**Kick-off: motor-ready linear stage**

A distributor that supplies small machine builders and college workshops wants a screw-driven linear stage: one axis with a flat table, sold without motor, switches or guards. Its customers fit their own and often set them up badly, so the stage has to forgive mistakes. Plan for 500 a year.

**Performance**
- Usable stroke 200 mm, lying flat, with 50 kg on the table.
- 3,000 N of thrust at the table for 3 N m at the input shaft.
- 150 mm/s. Customers' motors are of little use above 2,000 rpm.
- 200 km of travel at full thrust.
- Position within 0.1 mm over the stroke.
- It must survive being driven into either end at 3 N m.

**Size and mass**
- At most 440 mm long, 175 mm wide and 110 mm high without motor.
- At most 8.5 kg.

**What it must fit**
- 86 frame motors: 73.025 mm pilot, four M5 on a 69.6 mm square, 12.7 mm shaft up to 37 mm long.
- 57 frame motors: 38.1 mm pilot, four M4 on a 47.14 mm square, shafts that vary by model.
- Payload plates held by M6 screws on a 60 mm grid, using the eight outer positions of a three by three field.
- Customers' frames all differ, so it must bolt down from below at any point along its length.

**Use and service**
- Dry indoor workshops, 10 to 40 °C. The screw may run 30 K warmer than the rest.
- A customer must be able to change the motor without disturbing the screw's alignment, and to grease every running part without dismantling.
- Leave somewhere to mount limit switches.

We have CNC turning, milling, sheet metal work and welding in house, and regular suppliers for castings, mouldings, extrusions, grinding, heat treatment, plating and standard machine components.

---

## What 3 N m and 2,000 rpm leave open

Thrust is 2π × efficiency × torque / lead. At 90% efficiency, 3,000 N from 3 N m allows a lead of at most 5.65 mm. Reaching 150 mm/s below 2,000 rpm needs at least 4.5 mm. A 5 mm lead fits both: 1,800 rpm, and 2π × 0.9 × 3 / 0.005 = 3,390 N. I design for 3,400 N either way, because a badly set-up stage will stall against its ends.

That thrust may act at the table's top, 33 mm above the screw, and gives 112 N m on the guides. With guide blocks 80 mm apart, each sees 112 / 0.08 / 2 = 700 N, plus 125 N of payload: about 825 N.

Oversize balls preload the nut with 300 N, so that it has no backlash. That drags with about 0.18 × 300 × 0.005 / 2π = 0.04 N m and takes 50 N of thrust, which leaves 3,340 N. Beyond 2.83 × 300 = 850 N of thrust the preload no longer adds to the balls' load, so at 3,000 N it takes nothing from the nut's life.

## Fitting the stroke into 440 mm

| Choice | Taken | Alternative | Why it loses |
|---|---|---|---|
| Screw | Ball screw | Trapezoidal, 4 mm lead | At about 37% efficiency, 3 N m gives only 1,740 N |
| Table and fixed bearing | Table runs over the bearing block | Table stops short of it | 62 mm more length: 458 mm |
| Fixed bearing's place | Own block on the base | In the motor-end plate | Coupling and a second plate go outside the base: over 450 mm |
| Guides | Profile rails on the base | Two 16 mm shafts held at their ends | 250 N at mid-span sags each about 0.1 mm, even with ends built in |
| Base | Hollow extrusion, 1.75 kg | Solid 30 mm plate, 4.5 kg | The stage would weigh over 10 kg |

The base is 372 × 150 × 30. The table and the stops' 3 mm beyond it take 153 mm of its length, travel between stops 215 mm, and 4 mm remains at the motor end.

The screw's axis is 57 mm above the underside. The nut housing then clears the base by 4 mm, and an 86 mm motor spans 14 to 100 mm. Base 30, guide 28 and riser 20 put the table's underside at 78 mm, 2 mm above the bearing block. The risers pass the block with 2.5 mm on each side.

## Holding 3,400 N at the fixed end

Two 7201 B bearings stand back to back. At 3,000 N, P = 0.57 × 3,000 = 1,710 N, so life is (7,400 / 1,710)³ = 81 million turns, or 405 km. A threaded ring presses their outer rings against a shoulder whatever their widths, so no shims are needed. A self-locking M12 × 1 nut clamps the inner rings.

The thrust line is 27 mm above the block's foot and tips it with 92 N m. Four M6 at 7.5 kN keep a 30 mm long foot closed up to 30 kN × 30 mm / 6 = 150 N m. By friction at 0.15 they hold 4.5 kN.

Single 10 mm T-nuts would press the slot lips with 7,500 / (2 × 1.6 × 10) = 234 MPa, beyond 6063-T6. One 40 mm bar under each pair of screws brings that to about 112 MPa.

## A screw that finds its own line

At the far end a 6001 bearing slides in its seat. The screw's 311 mm between bearings grows 0.11 mm when 30 K warmer, and the seat allows 1 mm. An O-ring keeps the outer ring from creeping round.

Nothing that carries the screw is pinned. The plates have 7 mm holes for M6 and shift 0.5 mm any way. The nut shifts 0.3 mm in its housing before its flange is tightened. Four M5 at 8 kN then hold the housing to the table with 4.8 kN of friction.

## Two motor sizes on one plate

The motor plate has a 73.1 mm recess for the larger pilot. The smaller motor sits on its floor, whose corners are cleared for the square flange. The jaw coupling is rated at 7.5 N m. Its screw hub is counterbored, so a 37 mm shaft ends 1 mm short of the screw's stub. A shallow slot in the plate's inner face lets a hex key reach the motor hub's clamp screw.

## Pieces and processes

At 500 a year, milling from stock needs no casting tools. The base is the exception, because its slots and hollows come free along an extruded length.

| Piece | Material | Process | What the process asks |
|---|---|---|---|
| Base | 6063-T6 | Extruded, milled, tapped | Constant section; top, ends and one side land milled in one set-up |
| Motor plate, end plate | 6061-T6 | Milled, bored | Pilots or bearing seat cut with their screw holes |
| Table | 6061-T6 | Milled, two sides | Underside first |
| Risers, 4 | 6061-T6 | Milled | Faced as a set to one height |
| Bearing block | 6061-T6 | Milled, then turned | Seat, shoulder and thread in one chucking |
| Nut housing | 6061-T6 | Milled | Bore, flange face and table face in one set-up; both stops faced in one cut |
| Bearing cover | C45, zinc plated | Turned | Slots milled last |
| Block nuts, 2 | C45, zinc plated | Milled | Lower edges bevelled for the slot |

The 6061 pieces are anodised black, with seats, pilots, reamed holes and threads masked.

Bought: a ground 20 × 5 ball screw of class C5 with machined ends and preloaded flanged nut, two size 15 rails with four guide blocks, bearings, locknut, coupling, T-nuts, dowels, circlip, O-ring and cap screws.

## Switches, cables and grease

The stage carries no cables or hoses. Six spare T-nuts in a side slot take limit switches, and each riser has an M5 hole for a flag. Guide blocks have grease nipples at their outer ends. The ball nut's angled nipple is reached through the 20 mm gap between risers.

## Building and servicing it

1. Slide all slot nuts into the open base. Set the first rail from the milled side and the second from the first.
2. Put on the guide blocks. Assemble screw, nut, housing, bearings and block on the bench, lower them in and screw the block down.
3. Fit the end plate over the floating bearing, and tighten it when the screw is parallel to the rails.
4. Lower the table with its risers. Tighten it, then the housing, and last the nut's flange.
5. Centre the motor plate on the screw's stub and fit the coupling.

To change a motor, slacken its hub and undo its four screws; the plate stays put. The locknut can be reached through the plate with only motor and coupling off.

## Check against the brief

- **Stroke 200 mm:** met, 215 mm between stops.
- **50 kg:** to be tested, with 825 N on the worst guide block.
- **3,000 N at 3 N m:** to be tested. Calculation gives 3,340 N at 90% efficiency and with the nut's preload, but the drag of bearings, seals and guides still comes off that.
- **150 mm/s below 2,000 rpm:** met, 1,800 rpm.
- **200 km at full thrust:** to be tested. The bearings reach 405 km; the nut is estimated at 245 km.
- **Within 0.1 mm:** to be tested. Over 200 mm the screw grows 0.07 mm at 30 K, and class C5 may err by 0.02 mm besides: 0.07 + 0.02 = 0.09 mm when hot, to be measured because so little is left. A C7 screw may err by 0.05 mm, which makes 0.12 mm, and a nut without preload adds its backlash. The instructions ask for homing again once the screw is hot: counted from a cold start, the 255 mm from the fixed bearings to the nut at the far end grow 0.09 mm, which makes 0.11 mm, a miss. Full thrust strains that length by another 3,000 × 255 / (206,000 × 235) = 0.016 mm, a miss even after homing. The distributor has yet to say whether homing hot and measuring unloaded will do; if not, the table needs a linear scale.
- **Driven into the ends:** to be tested. The stops are metal on metal. At the far end, two stops on the nut housing meet the end plate level with the screw, 42 mm above the plate's own screws. There 3,400 N tips the plate with 143 N m, and five M6 at 6.7 kN keep its joint closed up to (33.5 − 3.4) kN × 30 mm / 6 = 150 N m. A stop on the table's edge, 66 mm above those screws, would bring 224 N m and open the top of the joint. So little is left that a fast hit, with the motor's inertia behind it, may still open it. That blow must be worked out and the stops given elastic buffers, which aren't in the model yet. At the motor end the flange screws' heads meet the bearing block, which also holds the screw, so the stalled thrust closes within the block.
- **Size:** met, 396 × 155 × 100 mm.
- **Mass:** met on estimate, about 7.5 kg.
- **86 frame motor:** met, with a 73.1 mm recess, four M5 on 69.6 mm, a 12.7 mm hub and 1 mm beyond a 37 mm shaft. Its screws may enter the plate by at most 12 mm, because the base lies behind the lower two.
- **57 frame motor:** to be tested. It bolts on, but needs a motor hub bored for its shaft. The stage comes with the 12.7 mm hub, and we offer others bored to order. On a 6.35 mm shaft, a clamp screw at 4.4 kN should hold about 0.15 × 4,400 N × 6.35 mm = 4.2 N m; the grip on thin shafts has to be tested at 3 N m.
- **Payload grid:** met, eight M6 threads at 60 mm. At the four corners a screw may reach only 12 mm, because a riser lies below. In the middle hole at the motor end it must stay under 14 mm, or it strikes the bearing block.
- **Bolting from below:** met, by five full-length slots, but only with nuts that turn in through the slot's mouth. The end plates close the slots' ends to sliding nuts, and none are supplied there.
- **Temperature:** met for the screw's growth, 0.11 mm in 1 mm. Steel rails on an aluminium base from 10 to 40 °C: to be tested.
- **Motor change, greasing, switch mounting:** met; the screw's bearings are sealed and greased for life.

Other weak spots:
- The motor plate stands 10 mm above the table's top, so a payload that overhangs the table at that end can strike it before the stroke is used up. It needs a spacer thicker than 10 mm.
- Screw and rails lie open behind wipers only; the customer's guard must cover them.
- The screw can be driven backward, so upright use needs a braked motor.
- The bearing block has only 2 mm of metal above its cover thread; its stress with the cover tightened to 30 N m must be worked out.
- On the motor plate, 0.65 mm separates the lower M5 threads from the nearest counterbores. The hold of the 5.5 mm of thread beyond the counterbores' depth must be calculated.

design.py (build123d, millimetres) builds the pieces and their assembly, and ends with product, the parts list, where each made piece names the folder of its shop programs. Its other words: bodies: what moves as one, the first standing still; joins: how the copies of a body hold; joints: a tree, each at 0 in the pose drawn; stops: copies that meet at the end of a range; couples: gears, screws, belts and cables; order: each copy with the way it comes from, and how far; show: about six seconds of the product at work; carries: the load of its use; yearly: how many are made in a year; spec: the ratings, loads, sizes and flows of such a product; drives: what moves each axis; tools: tool points with their payload; unit: two parts of one bought reducer or screw. Part 1 of 2:

FILE: design.py
"""Ball screw linear stage: 150 wide, 200 stroke, 2005 screw, two size 15 profile rails."""
import math
from collections import namedtuple

from build123d import *


# ---------------------------------------------------------------- standard sizes
PITCH = {2: 0.4, 4: 0.7, 5: 0.8, 6: 1.0, 12: 1.0, 34: 1.0}  # M12 and M34 are the fine threads of locknut and bearing cover
TAP_DRILL = {4: 3.3, 5: 4.2, 6: 5.0, 34: 33}
CLEAR = {4: 4.5, 5: 5.5, 6: 6.6}
CAP_HEAD = {4: (7, 3), 5: (8.5, 4), 6: (10, 5)}  # ISO 4762: head diameter, key
DRILL_ANGLE = 118
TAP_RUN_OUT = 4  # pitches drilled beyond a blind thread
# Thread sizes, by what they hold
PLATE_M, BLOCK_M, PAYLOAD_M, FLANGE_M, NUT_NIPPLE_M = 6, 6, 6, 6, 6
HOUSING_M, FLAG_M, MOTOR_34_M = 5, 5, 5
RAIL_M, GUIDE_M, GUIDE_NIPPLE_M, CLAMP_M, MOTOR_23_M = 4, 4, 4, 4, 4
COVER_M, SEAL_M = 34, 2
EDGE = 0.3  # edge break
LEAD_IN = 0.5  # chamfer of bores, spigots and shaft ends
DOWEL_D, DOWEL_L, DOWEL_TIGHT = 4, 10, 3.98  # ISO 2338 m6 and its reamed hole, a press fit
DOWEL_DEPTH, DOWEL_DRILL, DOWEL_DRILL_DEPTH = 6, 3.8, 7
# Bearing seats, pilots, reamed holes and threads are masked for anodising, and keep the sizes given here.

# ---------------------------------------------------------------- base: 30 x 150 profile, slot 6
# Its top, its ends and the upper land of its -y side are milled in one set-up: the datums of rails, bearing block and plates.
BASE_L, BASE_W, BASE_H, BASE_R = 372, 150, 30, 1
CELL, CELLS = 30, 5
SLOT_W, SLOT_LIP = 6.2, 2.4
SLOT_ROOM_W, SLOT_ROOM_DEPTH, SLOT_FLOOR_W, SLOT_DEPTH = 10.6, 6.8, 7.4, 8.4
LIP_ROOT_R = 0.4
BASE_WALL, CORE_W, CORNER_VOID = 2.2, 11.4, 3.4
CORNER_IN = 4.8  # corner voids from both faces
GROOVE_Y, GROOVE_DEPTH = 15, 0.6
BASE_THREAD = 18
CELL_YS = [CELL * (k - CELLS // 2) for k in range(CELLS)]
PLATE_SCREWS = [(y, BASE_H / 2) for y in CELL_YS]
SLOT_NUT_W, SLOT_NUT_T, NECK_W, NECK_H = 10, 3.5, 5.8, 1.5  # sliding T-nut for slot 6
SPARE_NUT_X, SPARE_NUT_STEP, SPARE_NUTS, LAST_SPARE_NUT_X = 116, 10.1, 5, 180

# ---------------------------------------------------------------- end plates
AXIS_Z = 57
PLATE_T, MOTOR_PLATE_H, END_PLATE_H, PLATE_CORNER = 12, 100, 86, 5
PLATE_LIFT = 0.5  # the stage is bolted down on its base, never on the plates
PLATE_CBORE_D = 11
PLATE_HOLE = 7  # ISO 273 coarse: each plate shifts 0.5 any way, to be centred on the screw before it is tightened
PLATE_CBORE_DEPTH, PLATE_SCREW_L = 6.5, 20
PILOT_34, PATTERN_34 = 73.1, 69.6  # NEMA 34: spigot 73.025, four M5
PILOT_23, PATTERN_23 = 38.15, 47.14  # NEMA 23: spigot 38.1, four M4
FRAME_23, FRAME_23_R, RECESS_DEPTH = 57.5, 3.5, 3
NOTCH_W = 6.4  # the middle counterbore runs into the recess without a feather edge
KEY_SLOT_W, KEY_SLOT_DEPTH, KEY_SLOT_TOP = 8, 2, 96  # in the motor plate's inner face: the way of a hex key's short leg to the motor hub's screw
END_OPENING = 25
FLOAT, FLOAT_PLAY = 1, 0.02  # the floating bearing slides in its seat, either way, as the screw warms and cools
O_RING_BORE, O_RING_CORD = 27.5, 1.5  # keeps that bearing's outer ring from creeping round
O_GROOVE_D, O_GROOVE_W = 30.4, 2  # 20% squeeze, 74% filled

# ---------------------------------------------------------------- size 15 profile rails and guide blocks
RAIL_Y = 2 * CELL
RAIL_L, RAIL_W, RAIL_H = 370, 15, 15
RAIL_PITCH, RAIL_HOLES, RAIL_FIRST = 60, 6, -154
RAIL_CBORE_D = 7.5
RAIL_CBORE_DEPTH, RAIL_SCREW_L = 5.3, 16
RAIL_FOOT, RAIL_WAIST_Z = 4, 6
RAIL_XS = [RAIL_FIRST + k * RAIL_PITCH for k in range(RAIL_HOLES)]
GUIDE_H, GUIDE_W, GUIDE_L, GUIDE_GAP, GUIDE_PATTERN = 28, 34, 39.5, 4.3, 26
GUIDE_THREAD, GUIDE_CHAMFER, GUIDE_STRIP, GUIDE_RELIEF = 6.5, 1.5, 6, 0.3
GUIDE_SKIRT_Z, GUIDE_GROOVE_W = 11, 0.6
CAP_L, CAP_INSET, CAP_THREAD, SEAL_T = 8, 0.8, 3, 1.75
CAP_PORT_D, CAP_PORT_Z, CAP_FLUTE = 2.5, 22.5, (2.5, 11)
SEAL_RIM_W, SEAL_RIM_Z, SEAL_RIM_R, SEAL_RIM_T = 18, 16.5, 3, 0.8
SEAL_SCREW_Y, SEAL_SCREW_Z, SEAL_SCREW_L = 11.5, 12.5, 4
NIPPLE_Z, NIPPLE_L, NIPPLE_THREAD = 20, 7, 4
PLUG_L, PLUG_KEY = 4, 2  # closes the grease port at each block's inner end
GUIDE_BALL, GUIDE_BALLS, GUIDE_RACE = 3, 32, 3.06
ROW_Y, ROW_ZS, ROW_RETURN = 7.1, (8.6, 14.4), 6  # four ball circuits
WIPER_W, WIPER_T, WIPER_Z, LIP_PRESS, SEAL_PLAY = 4.5, 0.8, 5, 0.3, 0.3

# ---------------------------------------------------------------- carriage
TABLE_X = -32
TABLE_L, TABLE_W, TABLE_T = 150, 155, 12
STOP_L, STOP_W, STOP_H = 23, 60, 12  # a tongue on the nut housing, parted by the bore into two stops, meets the end plate 1.5 before the grease nipples would
GUIDE_X = 40
RISER_L, RISER_W, RISER_H = 60, 35, 20
FLAG_THREAD = 10
RISER_DOWEL_X, RISER_DOWEL_Y = 23, 9
DOWEL_SLOT_L, DOWEL_SLOT_W, DOWEL_SLOT_DEPTH = 4.6, 4.05, 7  # a riser is pressed on one dowel; the other clocks it in this slot
TABLE_GRID = 60
TABLE_CBORE_D, TABLE_CBORE_DEPTH = 7.5, 7
HOUSING_X, HOUSING_PATTERN = -35, (30, 44)
HOUSING_CBORE_D, HOUSING_CBORE_DEPTH = 9.5, 5.3  # the heads stay under the payload's face
TABLE_SCREW_L, HOUSING_SCREW_L = 30, 16
HOUSING_L, HOUSING_W, HOUSING_THREAD = 52, 62, 12.5
HOUSING_BORE = 37  # clear of the nut, which shifts 0.3 any way on its flange screws to the screw's height
HOUSING_FRONT = 32  # from the middle of its screws to the nut's flange
POCKET_X, POCKET_L, POCKET_W, POCKET_R, POCKET_DEPTH = -20.5, 70, 78, 7, 2  # seat of the housing under the table, with room for the flange
RISER_Z = BASE_H + GUIDE_H
TABLE_Z = RISER_Z + RISER_H
TABLE_TOP = TABLE_Z + TABLE_T
HOUSING_HALF = TABLE_Z + POCKET_DEPTH - AXIS_Z


def grid(dx, dy, x=0, y=0):
    """The corners of a dx by dy rectangle about (x, y)."""
    return [(x + i * dx / 2, y + j * dy / 2) for i, j in ((-1, -1), (1, -1), (1, 1), (-1, 1))]


def polar(r, angle):
    return r * math.cos(math.radians(angle)), r * math.sin(math.radians(angle))


GUIDES = grid(2 * GUIDE_X, 2 * RAIL_Y)
GUIDE_SCREWS = [p for x, y in GUIDES for p in grid(GUIDE_PATTERN, GUIDE_PATTERN, x, y)]
PAYLOAD_HOLES = [(i * TABLE_GRID, j * TABLE_GRID) for i in (-1, 0, 1) for j in (-1, 0, 1) if i or j]
HOUSING_SCREWS = grid(*HOUSING_PATTERN, HOUSING_X)
RISER_DOWELS = [(x + s * RISER_DOWEL_X, y - math.copysign(RISER_DOWEL_Y, y)) for x, y in GUIDES for s in (-1, 1)]

# ---------------------------------------------------------------- ball screw 2005 and its DIN 69051 flanged nut
SCREW_D, LEAD, BALL_D, BALL_CIRCLE, RACE_D = 20, 5, 3.175, 20.6, 3.3
JOURNAL_D, STUB_D = 12, 10
NUT_D, NUT_L, NUT_BORE, NUT_PLAY = 36, 51, 21.2, 0.03
FLANGE_D, FLANGE_T, FLANGE_FLATS, FLANGE_PCD, FLANGE_SCREW_L = 58, 10, 44, 47, 20
FLANGE_THREAD = 11.5
FLANGE_HOLES = [polar(FLANGE_PCD / 2, a + b) for a in (0, 180) for b in (-45, 0, 45)]
NUT_WIPER_D, NUT_WIPER_T, NUT_WIPER_PRESS = 27, 4, 0.06
NUT_NIPPLE_ANGLE, ELBOW_HEX, ELBOW_H, ELBOW_L, ELBOW_BEND = 22.5, 9, 9, 12, 45  # DIN 71412 B
DEFLECTOR_D, DEFLECTOR_SEAT, DEFLECTOR_ANGLE = 9, 13, 40
CIRCUITS, CIRCUIT_BALLS, FIRST_CIRCUIT = 4, 17, -6
STEP_D, STEP_L = 17, 1  # each shoulder bears on its bearing's inner ring alone
TAIL_KEY = 6  # a hexagon socket in the floating end holds the screw while the locknut is turned
CLIP_GROOVE_D, CLIP_T, CLIP_D, TAIL = 11.5, 1, 15, 3  # DIN 471, 12 mm

# ---------------------------------------------------------------- bearings and bearing block
# Outside, width, inner ring's outside, outer ring's bore, circle, diameter and number of the balls
Bearing = namedtuple("Bearing", "d t inner outer circle ball balls")
B6001 = Bearing(28, 8, 17.1, 24.6, 20.6, 4.76, 8)
B7201 = Bearing(32, 10, 18.3, 26, 22, 5.95, 10)  # 7201 B, a pair back to back
BLOCK_X, BLOCK_L, BLOCK_W, BLOCK_H = 120, 30, 80, 46
BLOCK_PATTERN, BLOCK_CBORE_D, BLOCK_CBORE_DEPTH = (16, 2 * CELL), 11, 8.5
BLOCK_SCREW_L = 45
BAR_NUT_L, BAR_NUT_W, BAR_NUT_T, BAR_NUT_BEVEL = 40, 10.2, 5, 1  # one bar in each slot spreads two screws' pull along the lips
BLOCK_RECESS_D = 32
BLOCK_RECESS_DEPTH, SHOULDER_D, SEAT_PLAY = 3, 27.8, 0.01
COVER_T, COVER_NOSE_D, COVER_NOSE_L = 4.5, 31.6, 1  # a threaded ring: it seats on the outer rings alone, whatever their widths
COVER_SLOTS, COVER_SLOT_W, COVER_SLOT_DEPTH = 4, 4, 1.5  # for a castle socket
COVER_THREAD, COVER_CORE_DEPTH = 5, 6.5
LOCKNUT_D, LOCKNUT_L, LOCKNUT_FACE_D, LOCKNUT_CONE_L = 22, 5.4, 17, 1.4  # self-locking, with the outline of a KM 1
LOCKNUT_SLOTS, LOCKNUT_SLOT_W, LOCKNUT_SLOT_DEPTH = 4, 3, 1.8
SEAT_DEPTH = COVER_T + 2 * B7201.t
BEARING_X = BLOCK_X + COVER_T
LOCKNUT_X = BLOCK_X + SEAT_DEPTH
BLOCK_MID = BLOCK_X + BLOCK_L / 2
BLOCK_SCREWS = grid(*BLOCK_PATTERN, BLOCK_MID)
BAR_NUT_HOLES = [(s * BLOCK_PATTERN[0] / 2, 0) for s in (-1, 1)]

# ---------------------------------------------------------------- jaw coupling, 30 x 42
HUB_X, HUB_D, HUB_L, MOTOR_SHAFT_D, SLIT_ANGLE = 151, 30, 15, 12.7, 27  # NEMA 34 shaft, 1/2 inch
HUB_GAP, JAW_L, SLIT_W, SLIT_PAST = 12, 11, 1, 10  # the slit runs on past the axis, and leaves a hinge
JAW_INNER_D, SPIDER_RING_D = 19, 18.6
SPIDER_T, PIP_D, PIP_H = 10, 2.5, 0.5  # pips keep the lobes off the hubs' faces, and leave 1 of end play
LOBE_TIP, LOBE_MID, LOBE_ROOT = 9.4, 9.2, 7.6  # widths of a curved lobe
SPIDER_PRELOAD, SPIDER_INSET = 0.05, 0.2  # on each greased flank, and under the hubs' diameter
CLAMP_R, CLAMP_SEAT, CLAMP_CBORE_D, CLAMP_SCREW_L = 10.4, 3, 7.5, 12
# A NEMA 34 shaft, to 14 across and 37 long, runs free through the spider and into the screw hub's counterbore
SHAFT_ROOM_D, MOTOR_SHAFT_L, SHAFT_GAP = 15, 37, 1
STUB_END = BASE_L / 2 + PLATE_T - MOTOR_SHAFT_L - SHAFT_GAP

NUT_X = TABLE_X + HOUSING_X + HOUSING_FRONT  # the face that the flange bears on
STROKE = 200
TRAVEL = [-BASE_L / 2 + STOP_L + HOUSING_L - NUT_X, BLOCK_X - (NUT_X + FLANGE_T + FLANGE_M)]  # from the end plate to the bearing block

ON_FACE = (Align.CENTER, Align.CENTER, Align.MIN)
UNDER_FACE = (Align.CENTER, Align.CENTER, Align.MAX)


# ---------------------------------------------------------------- features
def point_length(d):
    return d / 2 / math.tan(math.radians(DRILL_ANGLE / 2))


def turned(profile):
    """A body of revolution about Z from (radius, z) corners."""
    with BuildPart() as body:
        with BuildSketch(Plane.XZ):
            Polygon(*profile, align=None)
        revolve(axis=Axis.Z)
    return body.part


def bore_tool(d, depth, lead_in=LEAD_IN):
    """A flat-bottomed bore with a chamfered mouth, down from z = 0."""
    return turned([(0, 0), (d / 2 + lead_in, 0), (d / 2, -lead_in), (d / 2, -depth), (0, -depth)])


def blind_tool(d, depth, drill, drill_depth):
    """A tapped or reamed blind hole with its pilot hole and drill point, down from z = 0."""
    return turned([(0, 0), (d / 2 + EDGE, 0), (d / 2, -EDGE), (d / 2, -depth), (drill / 2, -depth),
                   (drill / 2, -drill_depth), (0, -drill_depth - point_length(drill))])


def tapped_tool(m, depth):
    return blind_tool(m, depth, TAP_DRILL[m], depth + TAP_RUN_OUT * PITCH[m])


def dowel_tool():
    return blind_tool(DOWEL_TIGHT, DOWEL_DEPTH, DOWEL_DRILL, DOWEL_DRILL_DEPTH)


def top(z):
    return Plane.XY.offset(z)


def under(z=0):
    """The face at z that looks down; x stays, y is turned over."""
    return Plane((0, 0, z), x_dir=(1, 0, 0), z_dir=(0, 0, -1))


def turned_over(points):
    return [(x, -y) for x, y in points]


def outline(x0, x1, y0, y1, upper=EDGE):
    """A rectangle with broken corners, clockwise; the upper two may be cut further."""
    return [(x0, y0 + EDGE), (x0, y1 - upper), (x0 + upper, y1), (x1 - upper, y1),
            (x1, y1 - upper), (x1, y0 + EDGE), (x1 - EDGE, y0), (x0 + EDGE, y0)]


def slab(corners, thickness):
    """A plate of that outline with the edges of both faces broken."""
    with BuildPart() as plate:
        with BuildSketch():
            Polygon(*corners[::-1], align=None)
        extrude(amount=thickness)
        ends = plate.faces().sort_by(Axis.Z)
        chamfer(ends[0].edges() + ends[-1].edges(), EDGE)
    return plate.part


def ring(bore, d, length, lead_in=EDGE):
    a, b, c = bore / 2, d / 2, lead_in
    return turned([(a + c, 0), (b - c, 0), (b, c), (b, length - c), (b - c, length), (a + c, length), (a, length - c), (a, c)])


def mirrored(half):
    """A closed outline from its half at positive x."""
    return half + [(-x, y) for x, y in half[::-1]]


MOTOR_PLATE_OUTLINE = outline(-BASE_W / 2, BASE_W / 2, PLATE_LIFT, MOTOR_PLATE_H, PLATE_CORNER)
END_PLATE_OUTLINE = outline(-BASE_W / 2, BASE_W / 2, PLATE_LIFT, END_PLATE_H)
TABLE_OUTLINE = outline(-TABLE_L / 2, TABLE_L / 2, -TABLE_W / 2, TABLE_W / 2)
RISER_OUTLINE = outline(-RISER_L / 2, RISER_L / 2, -RISER_W / 2, RISER_W / 2)
BLOCK_OUTLINE = outline(-BLOCK_L / 2, BLOCK_L / 2, -BLOCK_W / 2, BLOCK_W / 2)
BAR_NUT_OUTLINE = outline(-BAR_NUT_L / 2, BAR_NUT_L / 2, -BAR_NUT_W / 2, BAR_NUT_W / 2)
HOUSING_OUTLINE = outline(-HOUSING_W / 2, HOUSING_W / 2, -HOUSING_HALF, HOUSING_HALF)
STOP_OUTLINE = outline(-STOP_W / 2, STOP_W / 2, -STOP_H / 2, STOP_H / 2)


# ---------------------------------------------------------------- made pieces
def base_section():
    """The extruded section, about its own middle."""
    with BuildSketch() as slot:
        Polygon(*mirrored([(SLOT_W / 2, 0), (SLOT_W / 2, -SLOT_LIP), (SLOT_ROOM_W / 2, -SLOT_LIP),
                           (SLOT_ROOM_W / 2, -SLOT_ROOM_DEPTH), (SLOT_FLOOR_W / 2, -SLOT_DEPTH)])[::-1], align=None)
        fillet(slot.vertices().group_by(Axis.Y)[-2].sort_by_distance((0, 0))[-2:], LIP_ROOT_R)
    narrow, wide = (CELL - SLOT_ROOM_W) / 2 - BASE_WALL, (CELL - CORE_W) / 2
    high, knee = BASE_H / 2 - BASE_WALL, BASE_H / 2 - SLOT_ROOM_DEPTH - BASE_WALL / 2
    waist = knee - (wide - narrow)
    void = mirrored([(narrow, -high), (narrow, -knee), (wide, -waist), (wide, waist), (narrow, knee), (narrow, high)])
    with BuildSketch() as section:
        RectangleRounded(BASE_W, BASE_H, BASE_R)
        slots = [Pos(y, s * BASE_H / 2) * Rot(0, 0, 90 - 90 * s) for y in CELL_YS for s in (-1, 1)]
        with Locations(slots + [Pos(s * BASE_W / 2, 0) * Rot(0, 0, -90 * s) for s in (-1, 1)]):
            add(slot.sketch, mode=Mode.SUBTRACT)
        with GridLocations(CELL, 0, CELLS - 1, 1):
            Polygon(*void, align=None, mode=Mode.SUBTRACT)
        with GridLocations(CELL, 0, CELLS, 1):
            Circle(TAP_DRILL[PLATE_M] / 2, mode=Mode.SUBTRACT)
        with Locations(grid(BASE_W - 2 * CORNER_IN, BASE_H - 2 * CORNER_IN)):
            Circle(CORNER_VOID / 2, mode=Mode.SUBTRACT)
        with Locations((-GROOVE_Y, BASE_H / 2), (GROOVE_Y, BASE_H / 2)):
            RegularPolygon(GROOVE_DEPTH, 4, mode=Mode.SUBTRACT)
    return section.sketch


def make_base():
    with BuildPart() as base:
        with BuildSketch(Plane.YZ.offset(-BASE_L / 2)):
            with Locations((0, BASE_H / 2)):
                add(base_section())
        extrude(amount=BASE_L)
        with Locations(*[Plane((s * BASE_L / 2, 0, 0), x_dir=(0, s, 0), z_dir=(s, 0, 0)) for s in (-1, 1)]):
            with Locations(PLATE_SCREWS):
                add(bore_tool(PLATE_M, BASE_THREAD, EDGE), mode=Mode.SUBTRACT)
    return base.part


def plate_blank(corners):
    """An end plate with its fixing to the base: inner face at z = 0, the base's underside at y = 0."""
    with BuildPart() as plate:
        add(slab(corners, PLATE_T))
        with Locations(top(PLATE_T)), Locations(PLATE_SCREWS):
            CounterBoreHole(PLATE_HOLE / 2, PLATE_CBORE_D / 2, PLATE_CBORE_DEPTH, PLATE_T)
    return plate.part


def motor_recess():
    """The NEMA 34 pilot, with its corners cleared for a NEMA 23 flange."""
    with BuildSketch() as recess:
        with Locations((0, AXIS_Z)):
            Circle(PILOT_34 / 2)
            RectangleRounded(FRAME_23, FRAME_23, FRAME_23_R)
    return recess.sketch


def key_slot():
    """It rises from the opening, over the motor hub's screw when that is turned upright."""
    with BuildSketch() as slot:
        with Locations((CLAMP_R, (AXIS_Z + KEY_SLOT_TOP) / 2)):
            SlotOverall(KEY_SLOT_TOP - AXIS_Z, KEY_SLOT_W, rotation=90)
    return slot.sketch


def make_motor_plate():
    floor = PLATE_T - RECESS_DEPTH
    with BuildPart() as plate:
        add(plate_blank(MOTOR_PLATE_OUTLINE))
        with BuildSketch(top(floor)):
            add(motor_recess())
            with Locations((0, BASE_H / 2)):
                Rectangle(NOTCH_W, PLATE_CBORE_D, align=(Align.CENTER, Align.MIN))
        extrude(amount=RECESS_DEPTH, mode=Mode.SUBTRACT)
        with Locations((0, AXIS_Z, PLATE_T)):
            Cone(PILOT_34 / 2, PILOT_34 / 2 + EDGE, EDGE, align=UNDER_FACE, mode=Mode.SUBTRACT)
        with Locations((0, AXIS_Z, floor)):
            add(bore_tool(PILOT_23, floor), mode=Mode.SUBTRACT)
        with Locations(top(floor)), Locations(grid(PATTERN_23, PATTERN_23, 0, AXIS_Z)):
            add(bore_tool(MOTOR_23_M, floor, EDGE), mode=Mode.SUBTRACT)
        with Locations(top(PLATE_T)), Locations(grid(PATTERN_34, PATTERN_34, 0, AXIS_Z)):
            add(bore_tool(MOTOR_34_M, PLATE_T, EDGE), mode=Mode.SUBTRACT)
        extrude(key_slot(), amount=KEY_SLOT_DEPTH, mode=Mode.SUBTRACT)
    return plate.part


def make_end_plate():
    with BuildPart() as plate:
        add(plate_blank(END_PLATE_OUTLINE))
        with Locations((0, AXIS_Z, PLATE_T)):
            add(bore_tool(END_OPENING, PLATE_T), mode=Mode.SUBTRACT)
        # H7 seat of the 6001
        with Locations(under()), Locations((0, -AXIS_Z)):
            add(bore_tool(B6001.d + FLOAT_PLAY, B6001.t + FLOAT, EDGE), mode=Mode.SUBTRACT)
        with Locations((0, AXIS_Z, B6001.t / 2)):
            Cylinder(O_GROOVE_D / 2, O_GROOVE_W, mode=Mode.SUBTRACT)
    return plate.part


def make_table():
    with BuildPart() as table:
        add(slab(TABLE_OUTLINE, TABLE_T))
        with Locations(top(TABLE_T)):
            with Locations(GUIDE_SCREWS):
                CounterBoreHole(CLEAR[GUIDE_M] / 2, TABLE_CBORE_D / 2, TABLE_CBORE_DEPTH, TABLE_T)
            with Locations(HOUSING_SCREWS):
                CounterBoreHole(CLEAR[HOUSING_M] / 2, HOUSING_CBORE_D / 2, HOUSING_CBORE_DEPTH, TABLE_T)
            with Locations(PAYLOAD_HOLES):
                add(bore_tool(PAYLOAD_M, TABLE_T, EDGE), mode=Mode.SUBTRACT)
        with BuildSketch():
            with Locations((POCKET_X, 0)):
                RectangleRounded(POCKET_L, POCKET_W, POCKET_R)
        extrude(amount=POCKET_DEPTH, mode=Mode.SUBTRACT)
        with Locations(under()), Locations(turned_over(RISER_DOWELS)):
            add(dowel_tool(), mode=Mode.SUBTRACT)
    return table.part


def make_riser():
    """Its outer side, with the M5 hole for a switch flag, is -y. The four are faced as a set, to one height."""
    with BuildPart() as riser:
        add(slab(RISER_OUTLINE, RISER_H))
        with Locations(top(RISER_H)):
            with Locations(grid(GUIDE_PATTERN, GUIDE_PATTERN)):
                Hole(CLEAR[GUIDE_M] / 2, RISER_H)
            with Locations((-RISER_DOWEL_X, RISER_DOWEL_Y)):
                add(dowel_tool(), mode=Mode.SUBTRACT)
        with BuildSketch(top(RISER_H)):
            with Locations((RISER_DOWEL_X, RISER_DOWEL_Y)):
                SlotOverall(DOWEL_SLOT_L, DOWEL_SLOT_W)
        extrude(amount=-DOWEL_SLOT_DEPTH, mode=Mode.SUBTRACT)
        chamfer(riser.edges(Select.LAST).group_by(Axis.Z)[-1], EDGE)
        with Locations(Plane.XZ.offset(RISER_W / 2)), Locations((0, RISER_H / 2)):
            add(tapped_tool(FLAG_M, FLAG_THREAD), mode=Mode.SUBTRACT)
    return riser.part


def make_nut_housing():
    """The bore lies along z, the flange's face at z = HOUSING_L, the table at +y. The two stops reach down to z = -STOP_L."""
    with BuildPart() as housing:
        add(slab(HOUSING_OUTLINE, HOUSING_L))
        with Locations((0, 0, -STOP_L)):
            add(slab(STOP_OUTLINE, STOP_L + LEAD_IN))
        with Locations(top(HOUSING_L)):
            add(bore_tool(HOUSING_BORE, HOUSING_L + STOP_L), mode=Mode.SUBTRACT)
            with Locations(FLANGE_HOLES):
                add(tapped_tool(FLANGE_M, FLANGE_THREAD), mode=Mode.SUBTRACT)
        with Locations(Plane((0, HOUSING_HALF, HOUSING_L - HOUSING_FRONT), x_dir=(0, 0, 1), z_dir=(0, 1, 0))):
            with Locations(grid(*HOUSING_PATTERN)):
                add(tapped_tool(HOUSING_M, HOUSING_THREAD), mode=Mode.SUBTRACT)
    return housing.part


def make_bearing_block():
    """It stands on z = 0; the cover's side is -x, the coupling's +x."""
    cover_side = Plane((-BLOCK_L / 2, 0, AXIS_Z - BASE_H), x_dir=(0, -1, 0), z_dir=(-1, 0, 0))
    motor_side = Plane((BLOCK_L / 2, 0, AXIS_Z - BASE_H), x_dir=(0, 1, 0), z_dir=(1, 0, 0))
    seat, core = B7201.d + SEAT_PLAY, TAP_DRILL[COVER_M]
    with BuildPart() as block:
        add(slab(BLOCK_OUTLINE, BLOCK_H))
        with Locations(top(BLOCK_H)), Locations(grid(*BLOCK_PATTERN)):
            CounterBoreHole(CLEAR[BLOCK_M] / 2, BLOCK_CBORE_D / 2, BLOCK_CBORE_DEPTH, BLOCK_H)
        with Locations(cover_side):
            add(bore_tool(COVER_M, COVER_THREAD, EDGE), mode=Mode.SUBTRACT)
            Hole(core / 2, COVER_CORE_DEPTH)
            Hole(SHOULDER_D / 2, BLOCK_L)
        # H7 seat of the two 7201
        with Locations(cover_side.offset(-COVER_CORE_DEPTH)):
            add(bore_tool(seat, SEAT_DEPTH - COVER_CORE_DEPTH, (core - seat) / 2), mode=Mode.SUBTRACT)
        with Locations(motor_side):
            add(bore_tool(BLOCK_RECESS_D, BLOCK_RECESS_DEPTH, EDGE), mode=Mode.SUBTRACT)
    return block.part


def make_bearing_cover():
    """A ring with an M34 x 1 thread. Its slotted face is z = 0; the nose below presses the outer rings against the block's shoulder."""
    bore, nose, crest, neck = SHOULDER_D / 2, COVER_NOSE_D / 2, COVER_M / 2, COVER_NOSE_L - COVER_T
    with BuildPart() as cover:
        add(turned([(bore, 0), (bore, -COVER_T), (nose, -COVER_T), (nose, neck), (crest - LEAD_IN, neck),
                    (crest, neck + LEAD_IN), (crest, -LEAD_IN), (crest - LEAD_IN, 0)]))
        with PolarLocations(crest, COVER_SLOTS):
            Box(crest, COVER_SLOT_W, COVER_SLOT_DEPTH, align=UNDER_FACE, mode=Mode.SUBTRACT)
    return cover.part


def make_block_nut():
    """A bar with two M6 threads, which runs along x in a slot; the face that bears on the lips is z = 0."""
    with BuildPart() as nut:
        with BuildSketch():
            Polygon(*BAR_NUT_OUTLINE[::-1], align=None)
        extrude(amount=-BAR_NUT_T)
        chamfer(nut.faces().sort_by(Axis.Z)[-1].edges(), EDGE)
        with BuildSketch(Plane.YZ):
            with Locations((-BAR_NUT_W / 2, -BAR_NUT_T), (BAR_NUT_W / 2, -BAR_NUT_T)):
                RegularPolygon(BAR_NUT_BEVEL, 4)
        extrude(amount=BAR_NUT_L / 2, both=True, mode=Mode.SUBTRACT)
        with Locations(BAR_NUT_HOLES):
            add(bore_tool(BLOCK_M, BAR_NUT_T, EDGE), mode=Mode.SUBTRACT)
    return nut.part


# ---------------------------------------------------------------- bought: jaw coupling
def lobe_flank(side, grow=0.0):
    """Root, middle and tip of one flank of the spider's lobe that points along +x."""
    radii = (JAW_INNER_D / 2, (JAW_INNER_D + HUB_D) / 4, HUB_D / 2)
    return [Vector(math.sqrt(r * r - w * w / 4), side * (w / 2 + grow)) for r, w in zip(radii, (LOBE_ROOT, LOBE_MID, LOBE_TIP))]


def jaw_flanks():
    """The right and left flank of the jaw that stands between the lobes at 45 and 135 degrees."""
    return [p.rotate(Axis.Z, 45) for p in lobe_flank(1)], [p.rotate(Axis.Z, 135) for p in lobe_flank(-1)]


def jaw_face():
    right, left = jaw_flanks()
    with BuildSketch() as jaw:
        with BuildLine():
            ThreePointArc(*right)
            Polyline(right[2], (right[2].X + 1, HUB_D * 0.6), (left[2].X - 1, HUB_D * 0.6), left[2])
            ThreePointArc(*left[::-1])
            ThreePointArc(left[0], (0, JAW_INNER_D / 2), right[0])
        make_face()
    return jaw.sketch


def hub(bore):
    """A clamp hub: back at z = 0, slit toward +x, jaws on the y axis, the clamp screw's head at -y."""
    clamp = Plane((CLAMP_R, -CLAMP_SEAT, HUB_L / 2), x_dir=(1, 0, 0), z_dir=(0, -1, 0))
    with BuildPart() as body:
        Cylinder(HUB_D / 2, HUB_L + JAW_L, align=ON_FACE)
        chamfer(body.edges().sort_by(Axis.Z)[0], LEAD_IN)
        with BuildSketch(top(HUB_L)):
            Circle(HUB_D)
            with PolarLocations(0, 2):
                add(jaw_face(), mode=Mode.SUBTRACT)
        extrude(amount=JAW_L, mode=Mode.SUBTRACT)
        chamfer(body.faces().group_by(Axis.Z)[-1].edges(), LEAD_IN)
        with Locations(under()):
            add(bore_tool(bore, HUB_L), mode=Mode.SUBTRACT)
        with Locations((-SLIT_PAST, 0)):
            Box(HUB_D, SLIT_W, HUB_L, align=(Align.MIN, Align.CENTER, Align.MIN), mode=Mode.SUBTRACT)
        with BuildSketch(clamp):
            SlotCenterPoint((HUB_D / 4, 0), (0, 0), CLAMP_CBORE_D)
        extrude(amount=HUB_D / 2, mode=Mode.SUBTRACT)
        with Locations(clamp):
            Cylinder(CLEAR[CLAMP_M] / 2, CLAMP_SEAT, align=UNDER_FACE, mode=Mode.SUBTRACT)
            Cylinder(CLAMP_M / 2, HUB_D, align=UNDER_FACE, mode=Mode.SUBTRACT)
    return body.part


def make_screw_hub():
    """Counterbored between its jaws, down to the end of the drive stub."""
    floor, r = STUB_END - HUB_X, SHAFT_ROOM_D / 2
    with BuildPart() as body:
        add(hub(STUB_D))
        add(turned([(0, floor), (r - LEAD_IN, floor), (r, floor + LEAD_IN), (r, HUB_L), (0, HUB_L)]), mode=Mode.SUBTRACT)
    return body.part


def make_motor_hub():
    return hub(MOTOR_SHAFT_D)


def make_spider():
    """Four curved lobes, a little fuller than the gaps between the jaws, so that there is no backlash."""
    lower, upper = lobe_flank(-1, SPIDER_PRELOAD), lobe_flank(1, SPIDER_PRELOAD)
    with BuildSketch() as lobe:
        with BuildLine():
            ThreePointArc(*lower)
            Polyline(lower[2], (HUB_D, 0), upper[2])
            ThreePointArc(*upper[::-1])
            Polyline(upper[0], (0, 0), lower[0])
        make_face()
    with BuildPart() as spider:
        with BuildSketch():
            Circle(SPIDER_RING_D / 2)
            with PolarLocations(0, 4):
                add(lobe.sketch)
            Circle(HUB_D / 2 - SPIDER_INSET, mode=Mode.INTERSECT)
            Circle(SHAFT_ROOM_D / 2, mode=Mode.SUBTRACT)
        extrude(amount=SPIDER_T)
        with Locations((0, 0, SPIDER_T / 2)), PolarLocations((JAW_INNER_D + HUB_D) / 4, 4):
            Cylinder(PIP_D / 2, SPIDER_T + 2 * PIP_H)
    return spider.part


# ---------------------------------------------------------------- bought: fasteners
def key_socket(across, depth):
    with BuildPart() as socket:
        with BuildSketch():
            RegularPolygon(across / 2, 6, major_radius=False)
        extrude(amount=-depth)
    return socket.part


def shank(m, length):
    return [(0, -length), (m / 2 - 0.6 * PITCH[m], -length), (m / 2, -length + 0.6 * PITCH[m])]


def make_cap_screw(m, length):
    head, key = CAP_HEAD[m]
    with BuildPart() as screw:
        add(turned(shank(m, length) + [(m / 2, 0), (head / 2, 0), (head / 2, 0.9 * m), (0.45 * head, m), (0, m)]))
        with Locations((0, 0, m)):
            add(key_socket(key, 0.55 * m), mode=Mode.SUBTRACT)
    return screw.part


def make_guide_plug():
    with BuildPart() as plug:
        add(turned(shank(GUIDE_NIPPLE_M, PLUG_L) + [(GUIDE_NIPPLE_M / 2, 0), (0, 0)]))
        add(key_socket(PLUG_KEY, 1.5), mode=Mode.SUBTRACT)
    return plug.part


def make_locknut():
    """M12 x 1; it bears with z = 0. A castle socket enters its slots along the axis."""
    bore, r = JOURNAL_D / 2, LOCKNUT_D / 2
    with BuildPart() as nut:
        add(turned([(bore + EDGE, 0), (LOCKNUT_FACE_D / 2, 0), (r, LOCKNUT_CONE_L), (r, LOCKNUT_L - EDGE),
                    (r - EDGE, LOCKNUT_L), (bore, LOCKNUT_L), (bore, EDGE)]))
        with PolarLocations(r, LOCKNUT_SLOTS):
            Box(2 * LOCKNUT_SLOT_DEPTH, LOCKNUT_SLOT_W, LOCKNUT_L, align=ON_FACE, mode=Mode.SUBTRACT)
    return nut.part


def make_dowel(d, length):
    with BuildPart() as dowel:
        Cylinder(d / 2, length, align=ON_FACE)
        chamfer(dowel.edges().filter_by(GeomType.CIRCLE), d / 10)
    return dowel.part


def make_o_ring():
    with BuildPart() as o_ring:
        Torus((O_RING_BORE + O_RING_CORD) / 2, O_RING_CORD / 2)
    return o_ring.part


def make_slot_nut(m):
    """A T-nut for slot 6, which runs along x; the face that bears on the lips is z = 0."""
    with BuildPart() as nut:
        Box(SLOT_NUT_W, SLOT_NUT_W, SLOT_NUT_T, align=UNDER_FACE)
        chamfer(nut.edges().filter_by(Axis.X), EDGE)
        Box(SLOT_NUT_W, NECK_W, NECK_H, align=ON_FACE)
        Hole(m / 2)
    return nut.part


def make_circlip():
    lug = CLIP_D / 2
    with BuildPart() as clip:
        with BuildSketch():
            Circle(CLIP_D / 2)
            with Locations((-2.2, lug), (2.2, lug)):
                Circle(1.7)
                Circle(0.85, mode=Mode.SUBTRACT)
            Circle(CLIP_GROOVE_D / 2, mode=Mode.SUBTRACT)
            Rectangle(1.2, CLIP_D, align=(Align.CENTER, Align.MIN), mode=Mode.SUBTRACT)
        extrude(amount=CLIP_T)
    return clip.part


def make_nipple(m, length):
    """A straight grease nipple on z = 0, with its thread below."""
    with BuildPart() as nipple:
        with BuildSketch():
            RegularPolygon((m + 2) / 2, 6, major_radius=False)
        extrude(amount=0.35 * length)
        add(turned([(0, -NIPPLE_THREAD), (m / 2, -NIPPLE_THREAD), (m / 2, 0), (0.45 * m, 0.35 * length), (0.45 * m, 0.5 * length), (m / 2 + 0.7, 0.62 * length),
                    (m / 2 + 0.7, 0.85 * length), (m / 2, length), (0.8, length), (0.8, length - 0.5), (0, length - 0.5)]))
    return nipple.part


def make_elbow_nipple():
    """An angled grease nipple on z = 0, with its thread below; the head leans toward -y."""
    with BuildPart() as nipple:
        with BuildSketch():
            RegularPolygon(ELBOW_HEX / 2, 6, major_radius=False, rotation=30)
        extrude(amount=ELBOW_H)
        Cylinder(NUT_NIPPLE_M / 2, NIPPLE_THREAD, align=UNDER_FACE)
        with Locations(Pos(0, 0, 0.6 * ELBOW_H) * Rot(ELBOW_BEND, 0, 0)):
            add(turned([(0, 0), (2.4, 0), (2.4, ELBOW_L - 4.5), (3.25, ELBOW_L - 3.5), (3.25, ELBOW_L - 2), (2.2, ELBOW_L),
                        (1, ELBOW_L), (1, ELBOW_L - 0.5), (0, ELBOW_L - 0.5)]))
    return nipple.part


# ---------------------------------------------------------------- bought: bearings
BEARING_SEAL_T, BEARING_SEAL_IN = 0.8, 0.3


def bearing_ring(size, bore, d):
    with BuildPart() as race:
        add(ring(bore, d, size.t, 0.2))
        with Locations((0, 0, size.t / 2)):
            Torus(size.circle / 2, size.ball / 2 + 0.02, mode=Mode.SUBTRACT)
    return race.part


def make_inner_ring(size):
    return bearing_ring(size, JOURNAL_D, size.inner)


def make_outer_ring(size):
    return bearing_ring(size, size.outer, size.d)


def make_bearing_balls(size):
    """The balls in their cage."""
    with BuildPart() as balls:
        with Locations((0, 0, size.t / 2)):
            Cylinder(size.circle / 2 + 0.7, 1)
            Cylinder(size.circle / 2 - 0.7, 1, mode=Mode.SUBTRACT)
            with PolarLocations(size.circle / 2, size.balls):
                Sphere(size.ball / 2)
    return balls.part


def make_bearing_seal(size):
    with BuildPart() as seal:
        add(ring(size.inner + 0.1, size.outer, BEARING_SEAL_T, 0.1))
    return seal.part


def seal_places(size):
    return [Pos(0, 0, z) for z in (BEARING_SEAL_IN, size.t - BEARING_SEAL_IN - BEARING_SEAL_T)]


# ---------------------------------------------------------------- bought: ball screw
def race_turn():
    """One right-handed turn of the ball groove, from (BALL_CIRCLE / 2, 0, 0)."""
    with BuildPart() as turn:
        with BuildLine() as path:
            Helix(LEAD, LEAD, BALL_CIRCLE / 2)
        with BuildSketch(Plane.XZ):
            with Locations((BALL_CIRCLE / 2, 0)):
                Circle(RACE_D / 2)
        sweep(path=path.line, is_frenet=True)
    return turn.part


def make_ball_screw():
    """Along z, with z = 0 in the middle of the base; the drive stub is at +z."""
    j, c, step = JOURNAL_D / 2, LEAD_IN, -BASE_L / 2
    start, end, clip = step + STEP_L, BEARING_X - STEP_L, step - B6001.t
    tail = clip - TAIL
    with BuildPart() as screw:
        add(turned([(0, start), (SCREW_D / 2 - c, start), (SCREW_D / 2, start + c), (SCREW_D / 2, end - c), (SCREW_D / 2 - c, end), (0, end)]))
        with Locations([(0, 0, k * LEAD) for k in range(math.floor(start / LEAD) - 1, math.ceil(end / LEAD) + 1)]):
            add(race_turn(), mode=Mode.SUBTRACT, clean=False)
        add(turned([(0, tail), (j - c, tail), (j, tail + c), (j, clip - CLIP_T - 0.1), (CLIP_GROOVE_D / 2, clip - CLIP_T - 0.1),
                    (CLIP_GROOVE_D / 2, clip), (j, clip), (j, step), (STEP_D / 2, step), (STEP_D / 2, start), (0, start)]), clean=False)
        add(turned([(0, end), (STEP_D / 2, end), (STEP_D / 2, BEARING_X), (j, BEARING_X), (j, HUB_X - EDGE), (j - EDGE, HUB_X), (STUB_D / 2, HUB_X),
                    (STUB_D / 2, STUB_END - c), (STUB_D / 2 - c, STUB_END), (0, STUB_END)]), clean=False)
        with Locations(under(tail)):
            add(key_socket(TAIL_KEY, TAIL_KEY), mode=Mode.SUBTRACT, clean=False)
    return screw.part


NUT_START = FLANGE_T - NUT_L
NUT_PHASE = -(NUT_X % LEAD)  # where the screw's groove passes the nut's +x
# One deflector for each circuit, evenly round the nut: (angle, z) on the crest that its balls cross.
DEFLECTORS = [(360 * k / CIRCUITS, NUT_PHASE + (FIRST_CIRCUIT + k + k / CIRCUITS + 1 / 2) * LEAD) for k in range(CIRCUITS)]


def radial(angle, r, z):
    """A place at radius r whose z axis points outward."""
    return Rot(0, 0, angle) * Pos(r, 0, z) * Rot(0, 90, 0)


def make_ball_nut():
    """The flange stands on z = 0, the body points to -z."""
    r = (NUT_D - NUT_PLAY) / 2
    with BuildPart() as nut:
        add(turned([(NUT_WIPER_D / 2, NUT_START), (r - LEAD_IN, NUT_START), (r, NUT_START + LEAD_IN), (r, 0), (FLANGE_D / 2, 0),
                    (FLANGE_D / 2, FLANGE_T - LEAD_IN), (FLANGE_D / 2 - LEAD_IN, FLANGE_T), (NUT_WIPER_D / 2, FLANGE_T),
                    (NUT_WIPER_D / 2, FLANGE_T - NUT_WIPER_T), (NUT_BORE / 2, FLANGE_T - NUT_WIPER_T),
                    (NUT_BORE / 2, NUT_START + NUT_WIPER_T), (NUT_WIPER_D / 2, NUT_START + NUT_WIPER_T)]))
        Box(2 * FLANGE_D, FLANGE_FLATS, 2 * NUT_L, mode=Mode.INTERSECT)
        with Locations(top(FLANGE_T)), Locations(FLANGE_HOLES):
            Hole(CLEAR[FLANGE_M] / 2, FLANGE_T)
        with Locations(radial(NUT_NIPPLE_ANGLE, FLANGE_D / 2, FLANGE_T / 2)):
            Cylinder(NUT_NIPPLE_M / 2, NIPPLE_THREAD, align=UNDER_FACE, mode=Mode.SUBTRACT)
            Cylinder(1, (FLANGE_D - NUT_WIPER_D) / 2 - 1, align=UNDER_FACE, mode=Mode.SUBTRACT)
        with Locations([radial(a, DEFLECTOR_SEAT, z) for a, z in DEFLECTORS]):
            Cylinder(DEFLECTOR_D / 2, NUT_D, align=ON_FACE, mode=Mode.SUBTRACT)
        with Locations([(0, 0, k * LEAD + NUT_PHASE) for k in range(math.floor(NUT_START / LEAD), math.ceil(FLANGE_T / LEAD) + 1)]):
            add(race_turn(), mode=Mode.SUBTRACT, clean=False)
    return nut.part


def make_deflector():
    with BuildPart() as plug:
        with Locations(radial(0, DEFLECTOR_SEAT, 0)):
            Cylinder(DEFLECTOR_D / 2, NUT_D, align=ON_FACE)
        Cylinder(NUT_D / 2 - 0.2, NUT_L, mode=Mode.INTERSECT)
    return plug.part


def make_nut_balls():
    """The loaded balls of one circuit, beginning at +x."""
    step = 2 * math.degrees(math.asin((BALL_D - 0.05) / BALL_CIRCLE))
    with BuildPart() as balls:
        with Locations([(*polar(BALL_CIRCLE / 2, k * step), k * step / 360 * LEAD) for k in range(CIRCUIT_BALLS)]):
            Sphere(BALL_D / 2)
    return balls.part


def make_nut_wiper():
    with BuildPart() as wiper:
        add(ring(SCREW_D + 0.2, NUT_WIPER_D + NUT_WIPER_PRESS, NUT_WIPER_T - 0.5))
    return wiper.part


# ---------------------------------------------------------------- bought: rails and guide blocks
ROWS = [(s * ROW_Y, z) for s in (-1, 1) for z in ROW_ZS]


def rail_section(play=0.0):
    """A size 15 rail with four raceways; play grows or shrinks it all round."""
    half, waist = RAIL_W / 2 + play, ROW_Y - GUIDE_RACE / 2 + play
    with BuildSketch() as section:
        Polygon(*mirrored([(half - LEAD_IN, 0), (half, LEAD_IN), (half, RAIL_FOOT + play), (waist, RAIL_WAIST_Z + play), (waist, ROW_ZS[0]),
                           (half, ROW_ZS[0]), (half, RAIL_H + play)]), align=None)
        with Locations(ROWS):
            Circle(GUIDE_RACE / 2 - play, mode=Mode.SUBTRACT)
    return section.sketch


def make_rail():
    with BuildPart() as rail:
        with BuildSketch(Plane.YZ):
            add(rail_section())
        extrude(amount=RAIL_L / 2, both=True)
        with Locations([(x, 0, RAIL_H) for x in RAIL_XS]):
            CounterBoreHole(CLEAR[RAIL_M] / 2, RAIL_CBORE_D / 2, RAIL_CBORE_DEPTH, RAIL_H)
    return rail.part


def wiper_section():
    """A bottom wiper on the +y side: its lip lies in the rail's waist, its bead in the block."""
    inner = RAIL_W / 2 - 0.6
    with BuildSketch() as section:
        with Locations((inner, WIPER_Z)):
            Rectangle(WIPER_W, WIPER_T, align=Align.MIN)
        with Locations((inner + WIPER_W, WIPER_Z)):
            Rectangle(WIPER_T, 2 * WIPER_T, align=(Align.MAX, Align.MIN))
    return section.sketch


def guide_section(inset, play, wipers=True):
    """A saddle over the rail, set in from the block's sides and top."""
    half, high = GUIDE_W / 2 - inset, GUIDE_H - inset
    with BuildSketch() as section:
        Polygon(*mirrored([(half - GUIDE_CHAMFER, GUIDE_GAP), (half, GUIDE_GAP + GUIDE_CHAMFER), (half, high - LEAD_IN), (half - LEAD_IN, high)]), align=None)
        Rectangle(RAIL_W + 2 * play, 2 * (RAIL_H + play), mode=Mode.SUBTRACT)
        if wipers:
            add([wiper_section(), wiper_section().mirror(Plane.YZ)], mode=Mode.SUBTRACT)
    return section.sketch


def make_guide_block():
    """The steel body. On its -y side a relief parts the ground datum strip from the skirt; a fine groove runs along the other."""
    strip = GUIDE_H - GUIDE_STRIP
    with BuildPart() as block:
        with BuildSketch(Plane.YZ):
            add(guide_section(0, 0.3))
            with Locations(ROWS + [(math.copysign(ROW_Y + ROW_RETURN, y), z) for y, z in ROWS]):
                Circle(GUIDE_RACE / 2, mode=Mode.SUBTRACT)
            with Locations((-GUIDE_W / 2, (GUIDE_SKIRT_Z + strip) / 2)):
                Rectangle(2 * GUIDE_RELIEF, strip - GUIDE_SKIRT_Z, mode=Mode.SUBTRACT)
            with Locations((GUIDE_W / 2, strip)):
                Rectangle(2 * GUIDE_RELIEF, GUIDE_GROOVE_W, mode=Mode.SUBTRACT)
        extrude(amount=GUIDE_L / 2, both=True)
        with Locations(top(GUIDE_H)), Locations(grid(GUIDE_PATTERN, GUIDE_PATTERN)):
            Hole(GUIDE_M / 2, GUIDE_THREAD + 1)
    return block.part


def make_guide_balls():
    """One closed circuit of balls in their chain, flat about its own middle."""
    r = ROW_RETURN / 2
    with BuildSketch() as loop:
        SlotCenterToCenter(GUIDE_L, ROW_RETURN)
    with BuildPart() as balls:
        with BuildSketch():
            SlotCenterToCenter(GUIDE_L, 2 * r + 0.8)
            SlotCenterToCenter(GUIDE_L, 2 * r - 0.8, mode=Mode.SUBTRACT)
        extrude(amount=0.3, both=True)
        with Locations([loop.wire() @ (k / GUIDE_BALLS) for k in range(GUIDE_BALLS)]):
            Sphere(GUIDE_BALL / 2 - 0.02)
    return balls.part


def make_guide_cap():
    """It lies against the body at x = 0, and turns the balls of all four circuits."""
    with BuildPart() as cap:
        with BuildSketch(Plane.YZ):
            add(guide_section(CAP_INSET, 0.3))
        extrude(amount=CAP_L)
        with Locations([(0, math.copysign(ROW_Y + ROW_RETURN / 2, y), z) for y, z in ROWS]):
            Torus(ROW_RETURN / 2, GUIDE_RACE / 2 + 0.05, mode=Mode.SUBTRACT)
        with Locations(*[Plane((CAP_L / 2, s * (GUIDE_W / 2 - CAP_INSET), 0), x_dir=(-s, 0, 0), z_dir=(0, s, 0)) for s in (-1, 1)]):
            with Locations((0, CAP_PORT_Z)):
                Hole(CAP_PORT_D / 2, 2)
            with Locations((0, GUIDE_H / 2)):
                Box(*CAP_FLUTE, 0.8, mode=Mode.SUBTRACT)
        with Locations(Plane.YZ.offset(CAP_L)):
            with Locations((-SEAL_SCREW_Y, SEAL_SCREW_Z), (SEAL_SCREW_Y, SEAL_SCREW_Z)):
                Hole(SEAL_M / 2, CAP_THREAD)
            with Locations((0, NIPPLE_Z)):
                Hole(GUIDE_NIPPLE_M / 2, CAP_THREAD)
    return cap.part

def make_guide_seal():
    """The end wiper. Its plate clears the rail; its raised rim is the lip that presses on it."""
    with BuildPart() as seal:
        with BuildSketch(Plane.YZ):
            add(guide_section(CAP_INSET, -2, wipers=False))
            add(rail_section(SEAL_PLAY), mode=Mode.SUBTRACT)
            with Locations((-SEAL_SCREW_Y, SEAL_SCREW_Z), (SEAL_SCREW_Y, SEAL_SCREW_Z)):
                Circle(SEAL_M / 2, mode=Mode.SUBTRACT)
            with Locations((0, NIPPLE_Z)):
                Circle(GUIDE_NIPPLE_M / 2, mode=Mode.SUBTRACT)
        extrude(amount=SEAL_T)
        with BuildSketch(Plane.YZ.offset(SEAL_T)) as rim:
            with Locations((0, GUIDE_GAP)):
                Rectangle(SEAL_RIM_W, SEAL_RIM_Z - GUIDE_GAP, align=(Align.CENTER, Align.MIN))
            fillet(rim.vertices().group_by(Axis.Y)[-1], SEAL_RIM_R)
            add(rail_section(-LIP_PRESS), mode=Mode.SUBTRACT)
        extrude(amount=SEAL_RIM_T)
    return seal.part


def make_guide_wiper():
    """The strip under each side of the block."""
    with BuildPart() as wiper:
        with BuildSketch(Plane.YZ):
            add(wiper_section())
        extrude(amount=GUIDE_L / 2 + CAP_L, both=True)
    return wiper.part


def make_seal_screw():
    with BuildPart() as screw:
        add(turned(shank(SEAL_M, SEAL_SCREW_L) + [(SEAL_M / 2, 0), (2.2, 0), (2.2, 0.6), (1.5, 1.2), (0, 1.3)]))
        with Locations((0, 0, 1.3)), PolarLocations(0, 2, 0, 180):
            Box(2.2, 0.5, 1.6, mode=Mode.SUBTRACT)
    return screw.part


# ---------------------------------------------------------------- places
FORE = Plane.YZ.location  # a piece's z toward the motor, its y up
AFT = Rot(0, 0, 180) * FORE


def on_axis(x, way=FORE):
    return Pos(x, 0, AXIS_Z) * way


if __name__ == "__main__":
    carriage = Pos(TABLE_X, 0, 0)
    plates = [Pos(BASE_L / 2, 0, 0) * FORE, Pos(-BASE_L / 2, 0, 0) * AFT]
    rail_screws = [(x, s * RAIL_Y) for s in (-1, 1) for x in RAIL_XS]
    spare_xs = [SPARE_NUT_X + k * SPARE_NUT_STEP for k in range(SPARE_NUTS)] + [LAST_SPARE_NUT_X]
    # The datum strip faces out on all blocks but the one at +x, +y.
    guides = [carriage * Pos(x, y, BASE_H) * Rot(0, 0, 180 * (x < 0 < y)) for x, y in GUIDES]
    guide_ends = [g * Rot(0, 0, a) * Pos(GUIDE_L / 2, 0, 0) for g in guides for a in (0, 180)]
    nipples = [carriage * Pos(x, y, BASE_H + NIPPLE_Z) * (FORE if x > 0 else AFT) * Pos(0, 0, GUIDE_L / 2 + CAP_L + SEAL_T) for x, y in GUIDES]
    plugs = [n * Pos(0, 0, -GUIDE_L - 2 * (CAP_L + SEAL_T)) * Rot(180, 0, 0) for n in nipples]
    nut = on_axis(NUT_X)
    fixed_bearings = [on_axis(BEARING_X + k * B7201.t) for k in range(2)]
    floating_bearing = on_axis(-BASE_L / 2 - B6001.t)
    screw_hub = on_axis(HUB_X) * Rot(0, 0, SLIT_ANGLE)
    motor_hub = screw_hub * Pos(0, 0, 2 * HUB_L + HUB_GAP) * Rot(0, 0, 90) * Rot(180, 0, 0)

    riser, dowel, rail = make_riser(), make_dowel(DOWEL_D, DOWEL_L), make_rail()
    plate_screw, rail_screw = make_cap_screw(PLATE_M, PLATE_SCREW_L), make_cap_screw(RAIL_M, RAIL_SCREW_L)
    table_screw, clamp_screw = make_cap_screw(GUIDE_M, TABLE_SCREW_L), make_cap_screw(CLAMP_M, CLAMP_SCREW_L)
    block_screw, housing_screw = make_cap_screw(BLOCK_M, BLOCK_SCREW_L), make_cap_screw(HOUSING_M, HOUSING_SCREW_L)
    flange_screw, slot_nut, block_nut = make_cap_screw(FLANGE_M, FLANGE_SCREW_L), make_slot_nut(RAIL_M), make_block_nut()
    inner_ring, outer_ring, bearing_balls = make_inner_ring(B7201), make_outer_ring(B7201), make_bearing_balls(B7201)
    fixed_seal, floating_seal = make_bearing_seal(B7201), make_bearing_seal(B6001)
    guide_block, guide_balls, guide_cap, guide_seal = make_guide_block(), make_guide_balls(), make_guide_cap(), make_guide_seal()
    guide_wiper, seal_screw = make_guide_wiper(), make_seal_screw()
    guide_nipple, guide_plug = make_nipple(GUIDE_NIPPLE_M, NIPPLE_L), make_guide_plug()
    deflector, nut_balls, nut_wiper = make_deflector(), make_nut_balls(), make_nut_wiper()

    assembly = Compound(children=[
        Pos(0, 0, 0) * make_base(),  # Base-1
        plates[0] * make_motor_plate(),  # Motor plate-1
        plates[1] * make_end_plate(),  # End plate-1
        *[p * Pos(y, z, PLATE_T - PLATE_CBORE_DEPTH) * plate_screw for p in plates for y, z in PLATE_SCREWS],  # Plate screw
        *[Pos(0, s * RAIL_Y, BASE_H) * rail for s in (-1, 1)],  # Rail
        *[Pos(x, y, BASE_H + RAIL_H - RAIL_CBORE_DEPTH) * rail_screw for x, y in rail_screws],  # Rail screw
        *[Pos(x, y, BASE_H - SLOT_LIP) * slot_nut for x, y in rail_screws],  # Slot nut
        *[Pos(x, SLOT_LIP - BASE_W / 2, (BASE_H - SLOT_W + NECK_W) / 2) * Rot(90, 0, 0) * slot_nut for x in spare_xs],  # Slot nut
        Pos(BLOCK_MID, 0, BASE_H) * make_bearing_block(),  # Bearing block-1
        *[Pos(x, y, BASE_H + BLOCK_H - BLOCK_CBORE_DEPTH) * block_screw for x, y in BLOCK_SCREWS],  # Block screw
        *[Pos(BLOCK_MID, s * BLOCK_PATTERN[1] / 2, BASE_H - SLOT_LIP) * block_nut for s in (-1, 1)],  # Block nut
        on_axis(BLOCK_X, AFT) * make_bearing_cover(),  # Bearing cover-1
        *[b * outer_ring for b in fixed_bearings],  # Fixed bearing outer ring
        *[b * inner_ring for b in fixed_bearings],  # Fixed bearing inner ring
        *[b * bearing_balls for b in fixed_bearings],  # Fixed bearing balls
        *[b * p * fixed_seal for b in fixed_bearings for p in seal_places(B7201)],  # Fixed bearing seal
        floating_bearing * make_outer_ring(B6001),  # Floating bearing outer ring-1
        floating_bearing * make_inner_ring(B6001),  # Floating bearing inner ring-1
        floating_bearing * make_bearing_balls(B6001),  # Floating bearing balls-1
        *[floating_bearing * p * floating_seal for p in seal_places(B6001)],  # Floating bearing seal
        floating_bearing * Pos(0, 0, -CLIP_T) * make_circlip(),  # Circlip-1
        floating_bearing * Pos(0, 0, B6001.t / 2) * make_o_ring(),  # O-ring-1
        on_axis(0) * make_ball_screw(),  # Ball screw-1
        on_axis(LOCKNUT_X) * make_locknut(),  # Locknut-1
        screw_hub * make_screw_hub(),  # Screw hub-1
        screw_hub * Pos(0, 0, HUB_L + PIP_H) * Rot(0, 0, 45) * make_spider(),  # Spider-1
        motor_hub * make_motor_hub(),  # Motor hub-1
        *[h * Pos(CLAMP_R, -CLAMP_SEAT, HUB_L / 2) * Rot(90, 0, 0) * clamp_screw for h in (screw_hub, motor_hub)],  # Clamp screw
        nut * make_ball_nut(),  # Ball nut-1
        *[nut * Rot(0, 0, a) * Pos(0, 0, z) * deflector for a, z in DEFLECTORS],  # Deflector
        *[nut * Rot(0, 0, a + DEFLECTOR_ANGLE) * Pos(0, 0, z + LEAD * (DEFLECTOR_ANGLE / 360 - 1 / 2)) * nut_balls for a, z in DEFLECTORS],  # Nut balls
        *[nut * Pos(0, 0, z) * nut_wiper for z in (NUT_START + 0.5, FLANGE_T - NUT_WIPER_T)],  # Nut wiper
        nut * radial(NUT_NIPPLE_ANGLE, FLANGE_D / 2, FLANGE_T / 2) * make_elbow_nipple(),  # Nut nipple-1
        nut * Pos(0, 0, -HOUSING_L) * make_nut_housing(),  # Nut housing-1
        *[nut * Pos(x, y, FLANGE_T) * flange_screw for x, y in FLANGE_HOLES],  # Flange screw
        *[g * guide_block for g in guides],  # Guide block
        *[g * Pos(0, math.copysign(ROW_Y + ROW_RETURN / 2, y), z) * guide_balls for g in guides for y, z in ROWS],  # Guide balls
        *[e * guide_cap for e in guide_ends],  # Guide cap
